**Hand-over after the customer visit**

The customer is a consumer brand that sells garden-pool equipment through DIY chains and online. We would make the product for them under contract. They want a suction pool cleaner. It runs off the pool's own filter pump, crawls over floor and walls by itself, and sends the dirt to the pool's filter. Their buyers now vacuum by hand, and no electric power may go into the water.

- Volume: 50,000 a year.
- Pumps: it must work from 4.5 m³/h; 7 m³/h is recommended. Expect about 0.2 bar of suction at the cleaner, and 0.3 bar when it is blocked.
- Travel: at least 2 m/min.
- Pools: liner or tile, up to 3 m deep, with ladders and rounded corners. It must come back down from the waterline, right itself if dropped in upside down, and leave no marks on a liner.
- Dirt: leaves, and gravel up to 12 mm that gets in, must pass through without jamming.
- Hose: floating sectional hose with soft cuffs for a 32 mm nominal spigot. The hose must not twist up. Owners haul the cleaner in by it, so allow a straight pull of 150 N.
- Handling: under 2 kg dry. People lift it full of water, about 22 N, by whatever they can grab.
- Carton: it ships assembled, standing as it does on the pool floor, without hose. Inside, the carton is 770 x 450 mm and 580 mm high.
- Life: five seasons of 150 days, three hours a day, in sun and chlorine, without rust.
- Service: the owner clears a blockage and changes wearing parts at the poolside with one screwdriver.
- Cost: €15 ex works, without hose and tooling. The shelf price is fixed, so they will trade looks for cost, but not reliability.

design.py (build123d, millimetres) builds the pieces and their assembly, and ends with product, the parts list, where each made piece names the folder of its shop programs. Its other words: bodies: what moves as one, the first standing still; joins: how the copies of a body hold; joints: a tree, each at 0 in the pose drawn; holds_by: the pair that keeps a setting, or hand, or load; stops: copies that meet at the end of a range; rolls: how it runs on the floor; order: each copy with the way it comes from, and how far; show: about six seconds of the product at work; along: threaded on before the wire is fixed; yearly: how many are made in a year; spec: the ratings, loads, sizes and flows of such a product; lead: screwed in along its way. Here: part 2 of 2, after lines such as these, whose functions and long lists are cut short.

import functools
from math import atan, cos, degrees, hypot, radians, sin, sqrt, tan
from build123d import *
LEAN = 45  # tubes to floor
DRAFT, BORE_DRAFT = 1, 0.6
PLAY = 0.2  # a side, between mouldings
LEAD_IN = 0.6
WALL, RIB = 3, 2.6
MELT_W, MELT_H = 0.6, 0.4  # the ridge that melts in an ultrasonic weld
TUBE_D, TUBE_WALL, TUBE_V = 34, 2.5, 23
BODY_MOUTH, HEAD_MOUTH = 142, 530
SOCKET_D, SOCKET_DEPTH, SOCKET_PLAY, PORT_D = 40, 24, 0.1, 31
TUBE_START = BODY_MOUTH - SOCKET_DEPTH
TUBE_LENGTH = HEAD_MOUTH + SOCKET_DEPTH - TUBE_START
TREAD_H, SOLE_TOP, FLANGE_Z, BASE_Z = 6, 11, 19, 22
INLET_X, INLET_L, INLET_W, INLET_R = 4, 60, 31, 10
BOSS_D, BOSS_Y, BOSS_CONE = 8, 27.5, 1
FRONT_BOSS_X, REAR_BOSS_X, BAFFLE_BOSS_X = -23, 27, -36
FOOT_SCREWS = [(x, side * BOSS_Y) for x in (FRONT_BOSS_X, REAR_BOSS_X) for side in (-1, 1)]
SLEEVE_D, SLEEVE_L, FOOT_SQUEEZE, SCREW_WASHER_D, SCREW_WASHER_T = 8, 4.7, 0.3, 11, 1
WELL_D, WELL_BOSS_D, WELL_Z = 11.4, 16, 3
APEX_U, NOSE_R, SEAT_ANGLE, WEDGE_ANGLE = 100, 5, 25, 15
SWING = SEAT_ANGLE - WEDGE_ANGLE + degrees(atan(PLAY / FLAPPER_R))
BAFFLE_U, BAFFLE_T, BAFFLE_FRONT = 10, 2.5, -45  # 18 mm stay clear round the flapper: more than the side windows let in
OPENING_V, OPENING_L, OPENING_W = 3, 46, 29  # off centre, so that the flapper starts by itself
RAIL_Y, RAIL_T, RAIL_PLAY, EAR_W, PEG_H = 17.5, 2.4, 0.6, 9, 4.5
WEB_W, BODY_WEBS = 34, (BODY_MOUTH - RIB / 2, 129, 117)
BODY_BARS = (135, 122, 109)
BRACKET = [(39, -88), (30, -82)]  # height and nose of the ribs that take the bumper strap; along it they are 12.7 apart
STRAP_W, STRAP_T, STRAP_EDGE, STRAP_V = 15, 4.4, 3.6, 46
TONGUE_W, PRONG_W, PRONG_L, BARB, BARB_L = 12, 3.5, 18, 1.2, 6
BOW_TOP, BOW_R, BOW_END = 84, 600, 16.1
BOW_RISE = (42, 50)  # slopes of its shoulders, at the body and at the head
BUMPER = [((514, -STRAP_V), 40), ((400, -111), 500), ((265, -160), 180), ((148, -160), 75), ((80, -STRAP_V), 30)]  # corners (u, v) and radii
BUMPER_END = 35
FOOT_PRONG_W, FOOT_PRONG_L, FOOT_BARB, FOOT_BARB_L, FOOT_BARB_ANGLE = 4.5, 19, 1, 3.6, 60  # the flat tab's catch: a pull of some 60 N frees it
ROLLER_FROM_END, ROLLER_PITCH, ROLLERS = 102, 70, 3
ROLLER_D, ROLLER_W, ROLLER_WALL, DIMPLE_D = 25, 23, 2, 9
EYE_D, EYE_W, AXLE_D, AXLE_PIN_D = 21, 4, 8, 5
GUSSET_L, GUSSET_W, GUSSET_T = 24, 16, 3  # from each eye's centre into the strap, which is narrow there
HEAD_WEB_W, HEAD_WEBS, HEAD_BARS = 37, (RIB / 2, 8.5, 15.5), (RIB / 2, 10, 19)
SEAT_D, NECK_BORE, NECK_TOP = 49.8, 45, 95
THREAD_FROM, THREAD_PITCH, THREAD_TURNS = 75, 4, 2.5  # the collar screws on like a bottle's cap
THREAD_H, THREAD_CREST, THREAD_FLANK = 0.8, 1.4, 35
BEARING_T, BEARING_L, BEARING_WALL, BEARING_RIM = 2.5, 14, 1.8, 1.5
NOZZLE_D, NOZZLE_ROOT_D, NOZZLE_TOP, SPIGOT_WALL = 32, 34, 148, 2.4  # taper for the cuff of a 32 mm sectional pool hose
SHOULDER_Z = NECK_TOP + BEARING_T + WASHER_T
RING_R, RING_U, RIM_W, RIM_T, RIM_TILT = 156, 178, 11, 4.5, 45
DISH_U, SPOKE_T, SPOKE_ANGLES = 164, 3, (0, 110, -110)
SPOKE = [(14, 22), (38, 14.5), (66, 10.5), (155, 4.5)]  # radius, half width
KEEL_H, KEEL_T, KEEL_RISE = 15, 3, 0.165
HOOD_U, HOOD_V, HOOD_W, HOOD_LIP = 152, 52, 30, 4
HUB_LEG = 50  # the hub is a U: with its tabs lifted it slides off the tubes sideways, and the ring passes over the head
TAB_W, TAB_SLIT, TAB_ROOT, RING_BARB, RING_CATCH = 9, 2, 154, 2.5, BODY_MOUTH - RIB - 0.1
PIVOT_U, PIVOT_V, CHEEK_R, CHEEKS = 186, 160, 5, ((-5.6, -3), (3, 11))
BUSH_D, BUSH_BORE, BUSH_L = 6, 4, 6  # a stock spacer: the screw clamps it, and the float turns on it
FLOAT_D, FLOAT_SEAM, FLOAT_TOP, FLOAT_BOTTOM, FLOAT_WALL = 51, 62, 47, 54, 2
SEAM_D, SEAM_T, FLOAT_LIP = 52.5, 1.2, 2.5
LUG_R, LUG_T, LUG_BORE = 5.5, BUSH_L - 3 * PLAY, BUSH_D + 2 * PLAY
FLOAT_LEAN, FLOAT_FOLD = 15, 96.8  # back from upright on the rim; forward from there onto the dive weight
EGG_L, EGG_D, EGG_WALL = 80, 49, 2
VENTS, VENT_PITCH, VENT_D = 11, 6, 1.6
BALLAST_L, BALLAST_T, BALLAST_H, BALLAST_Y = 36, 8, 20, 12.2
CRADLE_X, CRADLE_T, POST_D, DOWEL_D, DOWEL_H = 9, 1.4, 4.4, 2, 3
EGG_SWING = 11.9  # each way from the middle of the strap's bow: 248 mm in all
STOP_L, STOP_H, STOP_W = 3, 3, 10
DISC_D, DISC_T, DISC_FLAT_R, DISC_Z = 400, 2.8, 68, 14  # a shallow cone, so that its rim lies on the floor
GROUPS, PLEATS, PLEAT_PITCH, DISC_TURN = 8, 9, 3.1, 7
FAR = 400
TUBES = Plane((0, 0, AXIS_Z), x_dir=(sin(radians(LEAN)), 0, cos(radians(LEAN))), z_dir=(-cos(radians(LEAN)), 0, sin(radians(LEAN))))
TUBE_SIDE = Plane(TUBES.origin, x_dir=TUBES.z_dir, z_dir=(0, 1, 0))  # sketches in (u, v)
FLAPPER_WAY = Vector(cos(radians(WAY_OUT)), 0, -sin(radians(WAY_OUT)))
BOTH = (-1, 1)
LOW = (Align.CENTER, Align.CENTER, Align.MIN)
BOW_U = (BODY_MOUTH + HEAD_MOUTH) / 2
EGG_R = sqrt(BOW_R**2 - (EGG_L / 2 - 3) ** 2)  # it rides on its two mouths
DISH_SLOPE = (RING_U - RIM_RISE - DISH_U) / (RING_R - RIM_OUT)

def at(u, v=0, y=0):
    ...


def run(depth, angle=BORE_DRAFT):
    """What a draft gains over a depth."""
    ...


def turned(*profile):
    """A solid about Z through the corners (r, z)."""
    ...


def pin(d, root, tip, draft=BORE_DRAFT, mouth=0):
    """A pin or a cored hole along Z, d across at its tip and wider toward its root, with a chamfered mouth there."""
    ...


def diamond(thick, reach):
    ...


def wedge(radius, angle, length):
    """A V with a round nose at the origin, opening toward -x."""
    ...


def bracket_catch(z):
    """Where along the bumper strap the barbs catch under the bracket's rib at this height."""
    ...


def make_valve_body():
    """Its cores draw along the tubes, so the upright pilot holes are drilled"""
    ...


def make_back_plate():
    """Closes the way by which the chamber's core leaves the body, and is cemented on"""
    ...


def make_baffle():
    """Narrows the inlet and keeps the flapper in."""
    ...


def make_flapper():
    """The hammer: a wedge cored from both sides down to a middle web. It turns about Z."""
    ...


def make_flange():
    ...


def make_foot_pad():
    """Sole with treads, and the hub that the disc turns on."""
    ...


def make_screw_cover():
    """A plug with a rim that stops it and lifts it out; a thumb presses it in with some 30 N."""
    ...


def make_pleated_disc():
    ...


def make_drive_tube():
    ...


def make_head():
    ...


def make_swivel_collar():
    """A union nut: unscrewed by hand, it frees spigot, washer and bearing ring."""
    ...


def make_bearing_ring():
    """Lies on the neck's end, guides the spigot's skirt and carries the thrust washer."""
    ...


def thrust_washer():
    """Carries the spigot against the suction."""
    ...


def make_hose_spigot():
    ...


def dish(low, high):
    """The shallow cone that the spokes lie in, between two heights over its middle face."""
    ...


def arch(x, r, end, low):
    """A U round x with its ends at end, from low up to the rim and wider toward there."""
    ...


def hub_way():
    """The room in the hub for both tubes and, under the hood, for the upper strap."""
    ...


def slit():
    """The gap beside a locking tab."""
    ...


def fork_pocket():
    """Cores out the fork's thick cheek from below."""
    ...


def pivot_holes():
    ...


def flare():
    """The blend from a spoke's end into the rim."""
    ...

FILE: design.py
@functools.cache
def make_deflector_ring():
    """Ring, three spokes and hub. Z is the upper tube's axis."""
    pivot, catch = PIVOT_V - TUBE_V, RING_CATCH
    with BuildPart() as part:
        # Spokes and the lip round the hub
        with BuildSketch():
            for angle in SPOKE_ANGLES:
                start = HOOD_V - TUBE_V - 6 if angle == 0 else 0
                side = [(r + start * (k < 3), half) for k, (r, half) in enumerate(SPOKE)]
                with BuildLine(Rot(0, 0, angle)):
                    for way in BOTH:
                        ThreePointArc(*[(r, way * half) for r, half in side[:3]])
                        Line(*[(r, way * half) for r, half in side[2:]])
                    Polyline((side[0][0], side[0][1]), (0, side[0][1]), (0, -side[0][1]), (side[0][0], -side[0][1]))
                    Line((side[3][0], side[3][1]), (side[3][0], -side[3][1]))
                make_face()
                add(flare().rotate(Axis.Z, angle))
            Rectangle(HUB_LEG + 1, SOCKET_D + 4, align=(Align.MAX, Align.CENTER))
            with Locations((HOOD_V - TUBE_V, 0)):
                Circle(HOOD_W / 2 + HOOD_LIP)
            with Locations((pivot, (CHEEKS[0][0] + CHEEKS[1][1]) / 2)):
                RectangleRounded(4 * CHEEK_R, CHEEKS[1][1] - CHEEKS[0][0] + 2, 1)
        extrude(amount=FAR)
        add(dish(-SPOKE_T / 2, SPOKE_T / 2), mode=Mode.INTERSECT)
        # Hub, hood and a keel under each spoke
        with BuildPart():
            add([arch(0, TUBE_D / 2 + PLAY + RIB, -HUB_LEG, BODY_MOUTH), arch(HOOD_V - TUBE_V, HOOD_W / 2, 0, HOOD_U)])
            for angle in SPOKE_ANGLES:
                root = HOOD_V - TUBE_V + HOOD_W / 2 - 1 if angle == 0 else TUBE_D / 2
                low = DISH_U - KEEL_H + (root - TUBE_D / 2) * KEEL_RISE
                with BuildSketch(Plane.YZ.rotated((0, 0, angle)).offset(root)):
                    Polygon((-KEEL_T / 2, RING_U), (KEEL_T / 2, RING_U), (KEEL_T / 2 - 0.3, low), (0.3 - KEEL_T / 2, low), align=None)
                extrude(amount=RING_R - root - 6, dir=Vector(1, 0, KEEL_RISE).rotate(Axis.Z, angle))
            add(dish(0, FAR), mode=Mode.SUBTRACT)
        with BuildSketch(Plane.XZ):
            with Locations((RING_R, RING_U)):
                Ellipse(RIM_W / 2, RIM_T / 2, rotation=RIM_TILT)
        revolve(axis=Axis.Z)
        add(hub_way(), mode=Mode.SUBTRACT)
        # A locking tab on each side catches under the body's first web
        for side in BOTH:
            inner, tip = TUBE_D / 2 + PLAY, WEB_W / 2 - RING_BARB
            with BuildSketch(Plane.YZ.offset(-TUBE_V)):
                Polygon(*[(side * y, z) for y, z in ((inner, BODY_MOUTH), (inner + RIB, BODY_MOUTH), (inner + RIB - 0.2, catch - BARB_L), (inner + 0.4, catch - BARB_L),
                                                     (tip, catch - 1), (tip, catch), (inner, catch))], align=None)
            extrude(amount=TAB_W / 2, both=True)
            with Locations(*[(-TUBE_V + end * (TAB_W + TAB_SLIT) / 2, side * (inner + RIB / 2), BODY_MOUTH) for end in BOTH]):
                with Locations(Plane.XZ):
                    add(slit(), mode=Mode.SUBTRACT)
        # The float's fork
        high = PIVOT_U - DISH_U - pivot * DISH_SLOPE
        with BuildPart():
            with BuildSketch(Plane.YZ):
                for near, far in CHEEKS:
                    slope = run(high)
                    Polygon((near - slope, PIVOT_U - high), (far + slope, PIVOT_U - high), (far - slope, PIVOT_U + high), (near + slope, PIVOT_U + high), align=None)
            extrude(amount=RING_R, dir=(1, 0, 0))
            extrude(Plane.XZ * Pos(pivot, PIVOT_U) * Rot(0, 0, 90) * wedge(CHEEK_R, 8, 2 * high), amount=TUBE_V, both=True, mode=Mode.INTERSECT)
        add([pivot_holes(), fork_pocket()], mode=Mode.SUBTRACT)
    return part.part


def dome(d, height):
    """Half an egg on XY, toward +z or -z."""
    with BuildPart() as part:
        with BuildSketch(Plane.XZ):
            Ellipse(d / 2, abs(height))
            Rectangle(d, 2 * abs(height), align=(Align.MIN, Align.MIN if height > 0 else Align.MAX), mode=Mode.INTERSECT)
        revolve(axis=Axis.Z)
    return part.part


def melt_ring(r, z, way=1):
    """A weld's ridge round Z. It is drawn as moulded, standing into the other half, where it melts away."""
    return turned((r - MELT_W / 2, z), (r + MELT_W / 2, z), (r, z + way * MELT_H))


def float_lip(grow=0):
    """The step that locates the float's halves for welding; with grow, its seat, with room for the melt."""
    r = FLOAT_D / 2 - FLOAT_WALL / 2 + grow
    return turned((0, 0), (r, 0), (r - 0.1, FLOAT_LIP + 2 * grow), (0, FLOAT_LIP + 2 * grow))


@functools.cache
def make_float_top():
    with BuildPart() as part:
        add(dome(FLOAT_D, FLOAT_TOP))
        add(turned((0, 0), (SEAM_D / 2, 0), (SEAM_D / 2 - 0.2, SEAM_T), (FLOAT_D / 2 - 0.5, FLOAT_LIP + 1.5), (0, FLOAT_LIP + 1.5)))
        add([dome(FLOAT_D - 2 * FLOAT_WALL, FLOAT_TOP - FLOAT_WALL), float_lip(0.05)], mode=Mode.SUBTRACT)
    return part.part


def float_room():
    r = FLOAT_D / 2 - FLOAT_WALL
    with BuildPart() as part:
        add([dome(2 * r - 0.4, FLOAT_WALL - FLOAT_BOTTOM), turned((0, 0), (r - 0.2, 0), (r - 0.1, FLOAT_LIP), (0, FLOAT_LIP))])
    return part.part


@functools.cache
def make_float_bottom():
    with BuildPart() as part:
        add([dome(FLOAT_D, -FLOAT_BOTTOM), float_lip()])
        add(turned((0, 0), (SEAM_D / 2, 0), (SEAM_D / 2 - 0.2, -SEAM_T), (FLOAT_D / 2 - 0.5, -SEAM_T - 1), (0, -SEAM_T - 1)))
        with BuildPart() as lug:
            extrude(Plane.XZ * Pos(0, -FLOAT_SEAM) * Rot(0, 0, -90) * wedge(LUG_R, 10, 15), amount=LUG_T, both=True)
            with BuildSketch(Plane.YZ):
                low, high = -FLOAT_SEAM - LUG_R - 1, 16 - FLOAT_SEAM
                Polygon((run(high - low) - LUG_T / 2, low), (LUG_T / 2 - run(high - low), low), (LUG_T / 2, high), (-LUG_T / 2, high), align=None)
            extrude(amount=FLOAT_D, both=True, mode=Mode.INTERSECT)
        add(float_room(), mode=Mode.SUBTRACT)
        add(melt_ring(FLOAT_D / 2 - 0.75 * FLOAT_WALL - 0.1, FLOAT_LIP))
        with Locations(Plane.XZ * Pos(0, -FLOAT_SEAM)):
            Cylinder(LUG_BORE / 2, 2 * LUG_T, mode=Mode.SUBTRACT)
    return part.part


def strap_section():
    """Across a strap: x is its thickness."""
    with BuildSketch() as sketch:
        Polygon((-STRAP_EDGE / 2, -STRAP_W / 2), (STRAP_EDGE / 2, -STRAP_W / 2), (STRAP_T / 2, 0), (STRAP_EDGE / 2, STRAP_W / 2), (-STRAP_EDGE / 2, STRAP_W / 2), (-STRAP_T / 2, 0), align=None)
        fillet([v for v in sketch.vertices() if abs(v.Y) > 1], 1.3)
    return sketch.sketch


def tongue_slit(reach, length=PRONG_L, width=TONGUE_W - 2 * PRONG_W):
    """The gap between a tongue's prongs, wider toward -X."""
    with BuildPart() as part:
        with BuildSketch(Plane.YZ.offset(-STRAP_T)):
            with Locations((0, reach)):
                SlotOverall(2 * length, width + 2 * run(STRAP_T, DRAFT), rotation=90)
        extrude(amount=2 * STRAP_T, taper=DRAFT)
    return part.part


def tongue(reach):
    """A strap's locking end along +Z: two prongs whose barbs catch behind the clip's last bar at reach, and let go when pinched."""
    half, tip, catch = TONGUE_W / 2, TONGUE_W / 2 + PLAY + BARB, reach + 0.05
    edge = [(half, -1), (half, catch), (tip, catch), (tip, catch + 1.5), (half - LEAD_IN, catch + BARB_L)]
    with BuildPart() as part:
        with BuildSketch(Plane.YZ):
            Polygon(*edge, *[(-y, z) for y, z in edge[::-1]], align=None)
        extrude(amount=STRAP_T, both=True)
        for z, thick in ((-1, STRAP_T - PLAY), (catch + BARB_L / 2, STRAP_T - PLAY), (catch + BARB_L, STRAP_T - PLAY - 2 * LEAD_IN)):
            with BuildSketch(Plane.XY.offset(z)):
                Polygon(*[(x, y) for y, x in diamond(thick, tip + 1)[::-1]], align=None)
        loft(ruled=True, mode=Mode.INTERSECT)
        add(tongue_slit(reach), mode=Mode.SUBTRACT)
    return part.part


# Each tongue's place and reach; -X is the side of the tubes
HEAD_REACH, STRAP_START = PLAY + max(HEAD_BARS) + RIB / 2, max(BODY_BARS) + RIB / 2 + PLAY
UPPER_TONGUES = [(Pos(STRAP_V, 0, STRAP_START) * Rot(180, 0, 0), STRAP_START - min(BODY_BARS) + RIB / 2), (Pos(STRAP_V, 0, HEAD_MOUTH - PLAY), HEAD_REACH)]
BUMPER_TONGUE = (Pos(-STRAP_V, 0, HEAD_MOUTH - PLAY) * Rot(0, 0, 180), HEAD_REACH)
FOOT_CATCH = bracket_catch(BRACKET[0][0])
FOOT_SLIT = (Pos(-STRAP_V, 0, FOOT_CATCH) * Rot(0, 0, 180), 0, FOOT_PRONG_L, STRAP_W - 2 * FOOT_PRONG_W)


@functools.cache
def make_upper_strap():
    """The dive weight's rail: a flat bow on a shoulder at each clip, which keeps the weight 4.5 mm off the tube. Z is along the tubes."""
    drop = BOW_TOP - BOW_R * (1 - cos(radians(BOW_END))) - STRAP_V
    with BuildPart() as part:
        with BuildLine() as path:
            bow = CenterArc((BOW_U, BOW_TOP - BOW_R), BOW_R, 90 + BOW_END, -2 * BOW_END)
            for end, way, u in ((0, -1, STRAP_START), (1, 1, HEAD_MOUTH - PLAY)):
                r = drop / (1 + cos(radians(BOW_END)) - 2 * cos(radians(BOW_RISE[end])))
                shoulder = JernArc(bow @ end, (bow % end) * way, r, way * (BOW_END - BOW_RISE[end]))
                root = JernArc(shoulder @ 1, shoulder % 1, r, way * BOW_RISE[end])
                Line(root @ 1, (u, STRAP_V))
        sweep(Pos(STRAP_V, 0, STRAP_START) * strap_section(), Plane.ZX * path.wire())
        add([place * tongue(reach) for place, reach in UPPER_TONGUES])
        # A square stop under each end keeps the weight from wedging between strap and tube
        for end in BOTH:
            weight = Pos(BOW_TOP - BOW_R, 0, BOW_U) * Rot(0, 90 + end * EGG_SWING, 0) * Pos(0, 0, EGG_R)
            with BuildSketch(weight * Pos(end * (EGG_L / 2 - PLAY + STOP_L / 2), 0, -STRAP_T / 2 - STOP_H / 2 + 0.5) * Rot(90, 0, 0)):
                Rectangle(STOP_L, STOP_H + 1)
            extrude(amount=STOP_W / 2, both=True, taper=BORE_DRAFT)
    return part.part


@functools.cache
def bumper_path():
    """The bumper strap's middle line, from its flat tab up to the head."""
    corners = [(BUMPER_END, -STRAP_V), *[corner for corner, _ in BUMPER[::-1]], (HEAD_MOUTH - PLAY, -STRAP_V)]
    with BuildLine(Plane.ZX) as path:
        FilletPolyline(*corners, radius=[radius for _, radius in BUMPER[::-1]])
    return path.wire()


def roller_places(on=0):
    path = bumper_path()
    return [path.position_at((ROLLER_FROM_END + k * ROLLER_PITCH + on) / path.length) for k in range(ROLLERS)]


def foot_barbs():
    """The two barbs on the bumper strap's flat tab."""
    slot, slope = STRAP_W / 2 + PLAY, 1 / tan(radians(FOOT_BARB_ANGLE))
    root, tip, catch = STRAP_W / 2 - 1, slot + FOOT_BARB, FOOT_CATCH - 0.05
    edge = [(root, catch + (slot - root) * slope), (tip, catch - FOOT_BARB * slope), (tip, catch - 1), (root + LEAD_IN, catch - FOOT_BARB_L), (root, catch - FOOT_BARB_L)]
    with BuildPart() as part:
        with BuildSketch(Plane.YZ.offset(-STRAP_V)):
            Polygon(*edge, *[(-y, z) for y, z in edge[::-1]], align=None)
        extrude(amount=STRAP_EDGE / 2 - 0.1, both=True)
    return part.part


@functools.cache
def make_bumper_strap():
    """The barbs on its flat tab catch under the bracket's upper rib, or, with 12.7 mm cut off, under the lower. Z is along the tubes."""
    with BuildPart() as part:
        sweep(Pos(-STRAP_V, 0, BUMPER_END) * strap_section(), bumper_path())
        add(foot_barbs())
        add(FOOT_SLIT[0] * tongue_slit(*FOOT_SLIT[1:]), mode=Mode.SUBTRACT)
        add(BUMPER_TONGUE[0] * tongue(BUMPER_TONGUE[1]))
        for place, *ends in zip(roller_places(), roller_places(-GUSSET_L), roller_places(GUSSET_L)):
            with Locations(*[Plane(place, z_dir=(0, side, 0)) for side in BOTH]):
                add(pin(ROLLER_D + 0.8, STRAP_W, EYE_W / 2, DRAFT), mode=Mode.SUBTRACT)
            for end in ends:
                with BuildSketch(Plane(place, x_dir=end - place, z_dir=(0, 1, 0))):
                    Polygon((0, -GUSSET_W / 2), (GUSSET_L, -STRAP_EDGE / 3), (GUSSET_L, STRAP_EDGE / 3), (0, GUSSET_W / 2), align=None)
                extrude(amount=GUSSET_T / 2, both=True, taper=DRAFT)
            with Locations(Plane(place, z_dir=(0, 1, 0))):
                add(turned((0, -EYE_W / 2), (EYE_D / 2 - 0.05, -EYE_W / 2), (EYE_D / 2, 0), (EYE_D / 2 - 0.05, EYE_W / 2), (0, EYE_W / 2)))
                bore = AXLE_D / 2 + PLAY
                add(turned((0, -EYE_W), (bore + 0.4, -EYE_W), (bore + 0.4, -EYE_W / 2), (bore + 0.05, 0.4 - EYE_W / 2), (bore, 0), (bore + 0.05, EYE_W / 2 - 0.4), (bore + 0.4, EYE_W / 2),
                           (bore + 0.4, EYE_W), (0, EYE_W)), mode=Mode.SUBTRACT)
    return part.part


ROLLER_FACE = EYE_W / 2 + PLAY


def roller_shell():
    """Half a ball on +Z, hollow round a hub, with a dimple in its side."""
    r, hub = ROLLER_D / 2, AXLE_D / 2 + 0.8
    with BuildPart() as part:
        with BuildSketch(Plane.XZ):
            Circle(r)
            Circle(r - ROLLER_WALL, mode=Mode.SUBTRACT)
            Polygon((0, 0), (hub, 0), (hub + 0.2, ROLLER_W / 2 - 5), (hub + 1.6, ROLLER_W / 2 - 3), (hub, ROLLER_W / 2 - 1), (0, ROLLER_W / 2 - 1), align=None)
            Polygon((0, ROLLER_FACE), (r, ROLLER_FACE), (r, ROLLER_W / 2), (DIMPLE_D / 2, ROLLER_W / 2), (DIMPLE_D / 2 - 0.8, ROLLER_W / 2 - 2.5), (0, ROLLER_W / 2 - 2.5), align=None, mode=Mode.INTERSECT)
        revolve(axis=Axis.Z)
    return part.part


def axle_hollow():
    return pin(AXLE_PIN_D / 2, ROLLER_W / 2, 1 - ROLLER_FACE, 3 * DRAFT)


@functools.cache
def make_roller_hub():
    """The half with the axle, which runs in the strap's eye."""
    r, tip = AXLE_PIN_D / 2, -ROLLER_FACE - 4
    with BuildPart() as part:
        add(roller_shell())
        add(turned((0, ROLLER_FACE), (AXLE_D / 2, ROLLER_FACE), (AXLE_D / 2 - 0.05, -ROLLER_FACE), (r, -ROLLER_FACE), (r - 0.05, tip + 0.4), (r - 0.4, tip), (0, tip)))
        add(melt_ring((AXLE_D + AXLE_PIN_D) / 4, -ROLLER_FACE, -1))
        add(axle_hollow(), mode=Mode.SUBTRACT)
    return part.part


@functools.cache
def make_roller_cap():
    with BuildPart() as part:
        add(roller_shell())
        add(pin(AXLE_PIN_D, ROLLER_FACE, ROLLER_W / 2 - 4.5, mouth=0.3), mode=Mode.SUBTRACT)
    return part.part


def egg(inset=0):
    """Half the dive weight, above its seam. X is along the strap."""
    with BuildPart() as part:
        with BuildSketch():
            Ellipse(EGG_L / 2 - inset, EGG_D / 2 - inset)
            split(bisect_by=Plane.XZ, keep=Keep.BOTTOM)
        revolve(axis=Axis.X, revolution_arc=180)
    return part.part


def egg_mouth(length):
    with BuildPart() as part:
        Box(length, STRAP_W + 3 * PLAY, STRAP_T + 5 * PLAY)
    return part.part


POST_X = BALLAST_L / 2 + POST_D / 2 + 0.4


@functools.cache
def egg_room():
    """The room in a shell, round the cradles and posts that hold the ballast."""
    inner, outer, high = BALLAST_Y - BALLAST_T / 2 - PLAY, BALLAST_Y + BALLAST_T / 2 + PLAY, BALLAST_H / 2 + PLAY
    with BuildPart() as part:
        add(egg(EGG_WALL))
        with BuildPart(mode=Mode.SUBTRACT):
            with BuildSketch(Plane.XZ):
                with Locations(*[(side * CRADLE_X, 0) for side in BOTH]):
                    Polygon((-CRADLE_T / 2 + 0.1, 0), (CRADLE_T / 2 - 0.1, 0), (CRADLE_T / 2 + 0.2, EGG_D / 2), (-CRADLE_T / 2 - 0.2, EGG_D / 2), align=None)
            extrude(amount=EGG_D / 2, both=True)
            with BuildSketch(Plane.YZ):
                notch = [(outer + 0.2, -1), (outer, high), (inner, high), (inner - 0.15, STRAP_T)]
                Polygon(*notch, *[(-y, z) for y, z in notch[::-1]], align=None)
            extrude(amount=EGG_L, both=True, mode=Mode.SUBTRACT)
            with Locations(*[(end * POST_X, side * BALLAST_Y) for end in BOTH for side in BOTH]):
                add(pin(POST_D, EGG_D / 2, 0))
    return part.part


def dowel_holes():
    with BuildPart() as part:
        with Locations(*[(end * POST_X, -BALLAST_Y) for end in BOTH]):
            add(pin(DOWEL_D, 0, 9, mouth=0.3))
    return part.part


def dowels():
    with BuildPart() as part:
        with Locations(*[(end * POST_X, BALLAST_Y) for end in BOTH]):
            add(pin(DOWEL_D - 0.1, 0, -DOWEL_H, DRAFT))
    return part.part


def melt_ridge():
    """The weld's ridge along one side of a shell; the other shell, turned over, has the other side's."""
    with BuildPart() as part:
        with BuildLine() as path:
            EllipticalCenterArc((0, 0), (EGG_L - EGG_WALL) / 2, (EGG_D - EGG_WALL) / 2, start_angle=20, arc_size=140)
        edge = path.edge()
        with BuildSketch(Plane(edge @ 0, x_dir=(0, 0, -1), z_dir=edge % 0)):
            Polygon((-MELT_H / 2, -0.75 * MELT_W), (MELT_H, 0), (-MELT_H / 2, 0.75 * MELT_W), align=None)
        sweep(path=edge)
    return part.part


@functools.cache
def make_weight_shell():
    with BuildPart() as part:
        add(egg())
        add([egg_room(), egg_mouth(2 * EGG_L), dowel_holes()], mode=Mode.SUBTRACT)
        add([dowels(), melt_ridge()])
        with GridLocations(VENT_PITCH, 0, VENTS, 1):  # the shell floods through these
            Cylinder(VENT_D / 2, EGG_D, align=LOW, mode=Mode.SUBTRACT)
    return part.part


@functools.cache
def make_ballast():
    """A length of flat bar."""
    with BuildPart() as part:
        Box(BALLAST_L, BALLAST_T, BALLAST_H)
    return part.part


def spacer():
    with BuildPart() as part:
        Cylinder(BUSH_D / 2, BUSH_L)
        Cylinder(BUSH_BORE / 2, BUSH_L, mode=Mode.SUBTRACT)
    return part.part


def tapping_screw(d, length, washer=False):
    """Pan head, cross recess, thread for plastics; a washer is captive under the head."""
    head, high = 0.94 * d, 0.83 * d
    with BuildPart() as part:
        add(turned((0, -length), (0.1 * d, -length), (d / 2, 0.8 * d - length), (d / 2, 0), (head, 0), (head, 0.55 * high), (0.64 * d, high), (0, high)))
        if washer:
            Cylinder(SCREW_WASHER_D / 2, SCREW_WASHER_T, align=(Align.CENTER, Align.CENTER, Align.MAX))
        with Locations((0, 0, high)):
            for angle in (0, 90):
                Box(d, d / 5, high, rotation=(0, 0, angle), mode=Mode.SUBTRACT)
    return part.part


ALONG = TUBES.location
HEAD = ALONG * Pos(0, 0, HEAD_MOUTH)
PIVOT = at(PIVOT_U, PIVOT_V)
FLOAT = Pos(PIVOT) * Rot(0, FLOAT_LEAN, 0) * Pos(0, 0, FLOAT_SEAM)
BOW_CENTRE = at(BOW_U, BOW_TOP - BOW_R)
EGG = Pos(BOW_CENTRE) * Rot(0, LEAN + EGG_SWING, 0) * Pos(0, 0, EGG_R)
ROLLER_CENTRES = [TUBES.from_local_coords(place) for place in roller_places()]
DOWN = Rot(180, 0, 0)
FOOT_SCREW, FOOT_SCREW_Z = (3.5, 22), FLANGE_Z - SLEEVE_L - SCREW_WASHER_T

if __name__ == "__main__":
    foot_screw = tapping_screw(*FOOT_SCREW, washer=True)
    assembly = Compound(children=[
        Location() * make_valve_body(),  # Valve body-1
        Location() * make_back_plate(),  # Back plate-1
        TUBE_SIDE.location * Pos(APEX_U, 0) * Rot(0, 0, SWING) * make_flapper(),  # Flapper-1
        Location() * make_baffle(),  # Baffle-1
        Pos(BAFFLE_BOSS_X, -BOSS_Y, BASE_Z) * DOWN * tapping_screw(3.5, 16),  # Baffle screw-1
        Pos(0, 0, FLANGE_Z) * make_flange(),  # Flange-1
        Rot(0, 0, DISC_TURN) * make_pleated_disc(),  # Pleated disc-1
        Location() * make_foot_pad(),  # Foot pad-1
        *[Pos(x, y, FOOT_SCREW_Z) * DOWN * foot_screw for x, y in FOOT_SCREWS],  # Foot screw
        *[Pos(x, y, WELL_Z) * make_screw_cover() for x, y in FOOT_SCREWS],  # Screw cover
        *[ALONG * Pos(side * TUBE_V, 0, TUBE_START) * make_drive_tube() for side in BOTH],  # Drive tube
        HEAD * make_head(),  # Head-1
        HEAD * Pos(0, 0, NECK_TOP) * make_bearing_ring(),  # Bearing ring-1
        HEAD * Pos(0, 0, NECK_TOP + BEARING_T) * thrust_washer(),  # Thrust washer-1
        HEAD * make_hose_spigot(),  # Hose spigot-1
        HEAD * make_swivel_collar(),  # Swivel collar-1
        ALONG * Pos(TUBE_V, 0, 0) * make_deflector_ring(),  # Deflector ring-1
        FLOAT * make_float_bottom(),  # Float bottom-1
        FLOAT * make_float_top(),  # Float top-1
        Pos(PIVOT) * Pos(0, CHEEKS[0][0], 0) * Rot(90, 0, 0) * tapping_screw(3.5, 16),  # Float screw-1
        Pos(PIVOT) * Rot(90, 0, 0) * spacer(),  # Float bush-1
        ALONG * make_upper_strap(),  # Upper strap-1
        *[EGG * Rot(turn, 0, 0) * make_weight_shell() for turn in (180, 0)],  # Weight shell
        *[EGG * Pos(0, side * BALLAST_Y, 0) * make_ballast() for side in BOTH],  # Ballast
        ALONG * make_bumper_strap(),  # Bumper strap-1
        *[Pos(centre) * Rot(-90, 0, 0) * make_roller_hub() for centre in ROLLER_CENTRES],  # Roller hub
        *[Pos(centre) * Rot(90, 0, 0) * make_roller_cap() for centre in ROLLER_CENTRES],  # Roller cap
    ])

UP_TUBES, ACROSS, BELOW = list(TUBES.z_dir), [0, 1, 0], [0, 0, -1]
BODY = "Valve body-1"
ROLLER_NUMBERS = range(1, ROLLERS + 1)
STEP, BEAT = 8, 1 / 6  # mm and seconds, estimated
LIGHT, TEAL, AQUA = "#7fc3e6 plastic", "#0587a5 plastic", "#00a0b4 plastic"
SWIVEL_THREAD = {"d": SEAT_D + 2 * THREAD_H, "pitch": THREAD_PITCH, "from": [0, 0, THREAD_FROM - THREAD_PITCH / 2], "to": [0, 0, THREAD_FROM + THREAD_PITCH * THREAD_TURNS]}


def made(name, material, finish, **more):
    return {name: {"folder": name.lower().replace(" ", "_"), "material": material, "finish": finish, **more}}


def beat(k, **others):
    return {"move": {"flapper": -2 * SWING * (k % 2), "roll": STEP * k, "disc": 6 * k, "swivel": 12 * k, **others}, "seconds": BEAT, "steady": True}


product = {
    "name": "Suction pool cleaner",
    "yearly": 50000,
    "pieces": {
        **made("Valve body", "ASA", LIGHT),
        **made("Back plate", "ASA", LIGHT),
        **made("Flapper", "TPU", "#20282c plastic"),
        **made("Baffle", "ASA", LIGHT),
        **made("Flange", "ASA", LIGHT),
        **made("Pleated disc", "TPU", AQUA),
        **made("Foot pad", "TPU", TEAL),
        **made("Screw cover", "LDPE", TEAL),
        **made("Drive tube", "ASA", TEAL),
        **made("Head", "ASA", LIGHT, threads=[{"male": True, **SWIVEL_THREAD}]),
        **made("Bearing ring", "HDPE", "white plastic"),
        **made("Hose spigot", "ASA", LIGHT),
        **made("Swivel collar", "PP", LIGHT, threads=[{"male": False, **SWIVEL_THREAD}]),
        **made("Deflector ring", "PP", TEAL),
        **made("Float bottom", "ASA", TEAL),
        **made("Float top", "ASA", TEAL),
        **made("Upper strap", "PP", LIGHT),
        **made("Weight shell", "ASA", TEAL),
        **made("Ballast", "stainless steel 316", "stainless steel"),
        **made("Bumper strap", "PP", LIGHT),
        **made("Roller hub", "ASA", LIGHT),
        **made("Roller cap", "ASA", LIGHT),
        "Baffle screw": {"bought": "TAPPING 3.5x16", "material": "stainless steel 316", "finish": "stainless steel"},
        "Foot screw": {"bought": "tapping screw with captive washer ISO 10510 ST3.5 x 22 L", "material": "stainless steel 316", "finish": "stainless steel", "grams": 2.8,
                       "threads": [{"male": True, "d": FOOT_SCREW[0], "pitch": -1.3, "from": [0, 0, -SCREW_WASHER_T], "to": [0, 0, -FOOT_SCREW[1]]}]},
        "Float screw": {"bought": "TAPPING 3.5x16", "material": "stainless steel 316", "finish": "stainless steel"},
        "Thrust washer": {"bought": "PTFE shim ring 36 x 45 x 1, sizes of DIN 988", "material": "PTFE", "finish": "white plastic", "grams": 1.2},
        "Float bush": {"bought": "spacer sleeve 4 x 6 x 6", "material": "stainless steel 316", "finish": "stainless steel", "grams": 0.75},
    },
    "bodies": {
        "frame": [BODY],
        "flapper": ["Flapper-1"],
        "disc": ["Pleated disc-1"],
        "swivel": ["Hose spigot-1"],
        "float": ["Float bottom-1", "Float top-1"],
        "dive weight": ["Weight shell-1", "Weight shell-2", "Ballast-1", "Ballast-2"],
        **{f"roller {k}": [f"Roller hub-{k}", f"Roller cap-{k}"] for k in ROLLER_NUMBERS},
    },
    # Glue is solvent cement, and welds are ultrasonic.
    "joins": [
        ["Back plate-1", BODY, "glue"],
        *[[f"Drive tube-{k}", end, "glue"] for k in (1, 2) for end in (BODY, "Head-1")],
        *[[piece, BODY, "snap"] for piece in ("Deflector ring-1", "Upper strap-1", "Bumper strap-1")],
        *[[f"Screw cover-{k}", "Foot pad-1", "press"] for k in (1, 2, 3, 4)],
        ["Upper strap-1", "Head-1", "snap"],
        ["Bumper strap-1", "Head-1", "snap"],
        ["Float top-1", "Float bottom-1", "weld"],
        ["Weight shell-2", "Weight shell-1", "weld"],
        *[[f"Roller cap-{k}", f"Roller hub-{k}", "weld"] for k in ROLLER_NUMBERS],
    ],
    # No axis has a motor: the pool's pump, buoyancy, weight and the floor move them all.
    "joints": [
        # The flapper has no pin: its nose rocks in the recess between the seats
        {"name": "flapper", "type": "hinge", "on": "frame", "moves": "flapper", "at": list(at(APEX_U)), "axis": ACROSS, "range": [-2 * SWING, 0], "holds_by": "load"},
        {"name": "disc", "type": "hinge", "on": "frame", "moves": "disc", "at": [0, 0, (SOLE_TOP + FLANGE_Z) / 2], "axis": [0, 0, 1]},
        {"name": "swivel", "type": "hinge", "on": "frame", "moves": "swivel", "at": list(at(HEAD_MOUTH + SHOULDER_Z)), "axis": UP_TUBES},
        {"name": "float", "type": "hinge", "on": "frame", "moves": "float", "at": list(PIVOT), "axis": ACROSS, "range": [-FLOAT_FOLD, 0], "holds_by": "load"},
        {"name": "dive weight", "type": "hinge", "on": "frame", "moves": "dive weight", "at": list(BOW_CENTRE), "axis": ACROSS, "range": [-2 * EGG_SWING, 0], "holds_by": "load"},
        *[{"name": f"roller {k}", "type": "hinge", "on": "frame", "moves": f"roller {k}", "at": list(centre), "axis": ACROSS} for k, centre in zip(ROLLER_NUMBERS, ROLLER_CENTRES)],
    ],
    "stops": [
        *[{"joint": "flapper", "at": seat, "between": ["Flapper-1", BODY]} for seat in (0, -2 * SWING)],
        {"joint": "float", "at": 0, "between": ["Float bottom-1", "Deflector ring-1"]},
        {"joint": "float", "at": -FLOAT_FOLD, "between": ["Float top-1", "Weight shell-2"]},
        *[{"joint": "dive weight", "at": end, "between": ["Weight shell-1", "Upper strap-1"]} for end in (0, -2 * EGG_SWING)],
    ],
    # It has no wheels, and hops along on its foot and disc
    "rolls": {"along": [-1, 0, 0], "wheels": []},
    "order": [
        {"put": [BODY]},
        {"put": ["Back plate-1"], "from": [1, 0, 0], "travel": 30},
        {"put": ["Drive tube-1", "Drive tube-2"], "from": UP_TUBES, "travel": 30},
        {"put": ["Flapper-1"], "from": list(FLAPPER_WAY), "travel": 120},
        {"put": ["Baffle-1"], "from": BELOW, "travel": 60},
        {"put": ["Baffle screw-1"], "from": BELOW, "travel": 20},
        {"put": ["Flange-1"], "from": BELOW, "travel": 10},
        # The owner stretches the disc over the foot; here it goes on before the foot
        {"put": ["Pleated disc-1"], "from": BELOW, "travel": 10},
        {"put": ["Foot pad-1"], "from": BELOW, "travel": 30},
        {"put": [f"Foot screw-{k}" for k in (1, 2, 3, 4)], "from": BELOW, "travel": 40},
        {"put": [f"Screw cover-{k}" for k in (1, 2, 3, 4)], "from": BELOW, "travel": 12},
        {"group": "float", "steps": [
            {"put": ["Float bottom-1"]},
            {"put": ["Float top-1"], "from": list(FLOAT.z_axis.direction), "travel": 10},
            {"put": ["Float bush-1"], "from": ACROSS, "travel": 10}]},
        {"group": "ring", "steps": [
            {"put": ["Deflector ring-1"]},
            {"put": ["@float"], "from": UP_TUBES, "travel": 30},
            {"put": ["Float screw-1"], "from": [0, -1, 0], "travel": 20}]},
        {"put": ["@ring"], "from": UP_TUBES, "travel": TUBE_LENGTH},
        {"group": "head", "steps": [
            {"put": ["Head-1"]},
            {"put": ["Bearing ring-1"], "from": UP_TUBES, "travel": 20},
            {"put": ["Thrust washer-1"], "from": UP_TUBES, "travel": 10},
            {"put": ["Hose spigot-1"], "from": UP_TUBES, "travel": 25},
            {"put": ["Swivel collar-1"], "path": [list(TUBES.z_dir * 4 * THREAD_PITCH), list(TUBES.z_dir * 70)], "lead": THREAD_PITCH, "at": list(at(HEAD_MOUTH))}]},
        {"put": ["@head"], "from": UP_TUBES, "travel": 35},
        # When the cement has set, each strap goes in lower end first and is bowed to enter the head's clip; its way is given unbent
        {"group": "dive rail", "steps": [
            {"put": ["Weight shell-1"]},
            {"put": ["Ballast-1", "Ballast-2"], "from": list(EGG.z_axis.direction), "travel": 25},
            {"put": ["Upper strap-1"], "from": list(EGG.z_axis.direction), "travel": 40},
            {"put": ["Weight shell-2"], "from": list(EGG.z_axis.direction), "travel": 25}]},
        {"put": ["@dive rail"], "path": [list(TUBES.z_dir * 90), [0, -DISC_D / 2 - 20, 0]]},
        {"group": "bumper", "steps": [
            {"put": ["Bumper strap-1"]},
            {"put": [f"Roller hub-{k}" for k in ROLLER_NUMBERS], "from": ACROSS, "travel": 20},
            {"put": [f"Roller cap-{k}" for k in ROLLER_NUMBERS], "from": [0, -1, 0], "travel": 20}]},
        {"put": ["@bumper"], "path": [list(TUBES.z_dir * 30), [0, -DISC_D / 2 - 20, 0]]},
    ],
    "show": [
        *[beat(k) for k in range(1, 15)],
        *[beat(14 + k, float=-FLOAT_FOLD * (1 - abs(k - 6) / 6), **{f"roller {n}": -60 * k for n in ROLLER_NUMBERS}) for k in range(1, 13)],
        *[beat(26 + k, **{"dive weight": -2 * EGG_SWING * (1 - abs(k - 6) / 6)}) for k in range(1, 13)],
    ],
    "spec": {
        "grams": 1700,
        # Estimates: a pull on the hose, the flooded cleaner lifted by its ring or its upper strap, its thrust against a wall or ladder, and 0.3 bar on a blocked baffle
        "loads": [
            {"on": "Hose spigot-1", "newtons": 150, "way": UP_TUBES},
            {"on": "Deflector ring-1", "newtons": 22, "way": [0, 0, 1], "at": list(at(RING_U, TUBE_V + RING_R))},
            {"on": "Upper strap-1", "newtons": 22, "way": [0, 0, 1], "at": list(at(BOW_U, BOW_TOP))},
            {"on": "Bumper strap-1", "newtons": 6, "way": [1, 0, 0], "at": list(ROLLER_CENTRES[-1])},
            {"on": "Baffle-1", "newtons": 74, "way": UP_TUBES, "at": list(at(BAFFLE_U - BAFFLE_T, OPENING_V, RAIL_Y))},
            {"on": "Float bottom-1", "newtons": 6, "way": ACROSS, "at": list(FLOAT.position)},
        ],
        "flows": [{"of": "water", "bar": 0.3, "in": [INLET_X, 0, SOLE_TOP], "out": list(at(HEAD_MOUTH + NOZZLE_TOP - 4)), "open": {"flapper": seat}, "bore": 14} for seat in (0, -2 * SWING)],
    },
}
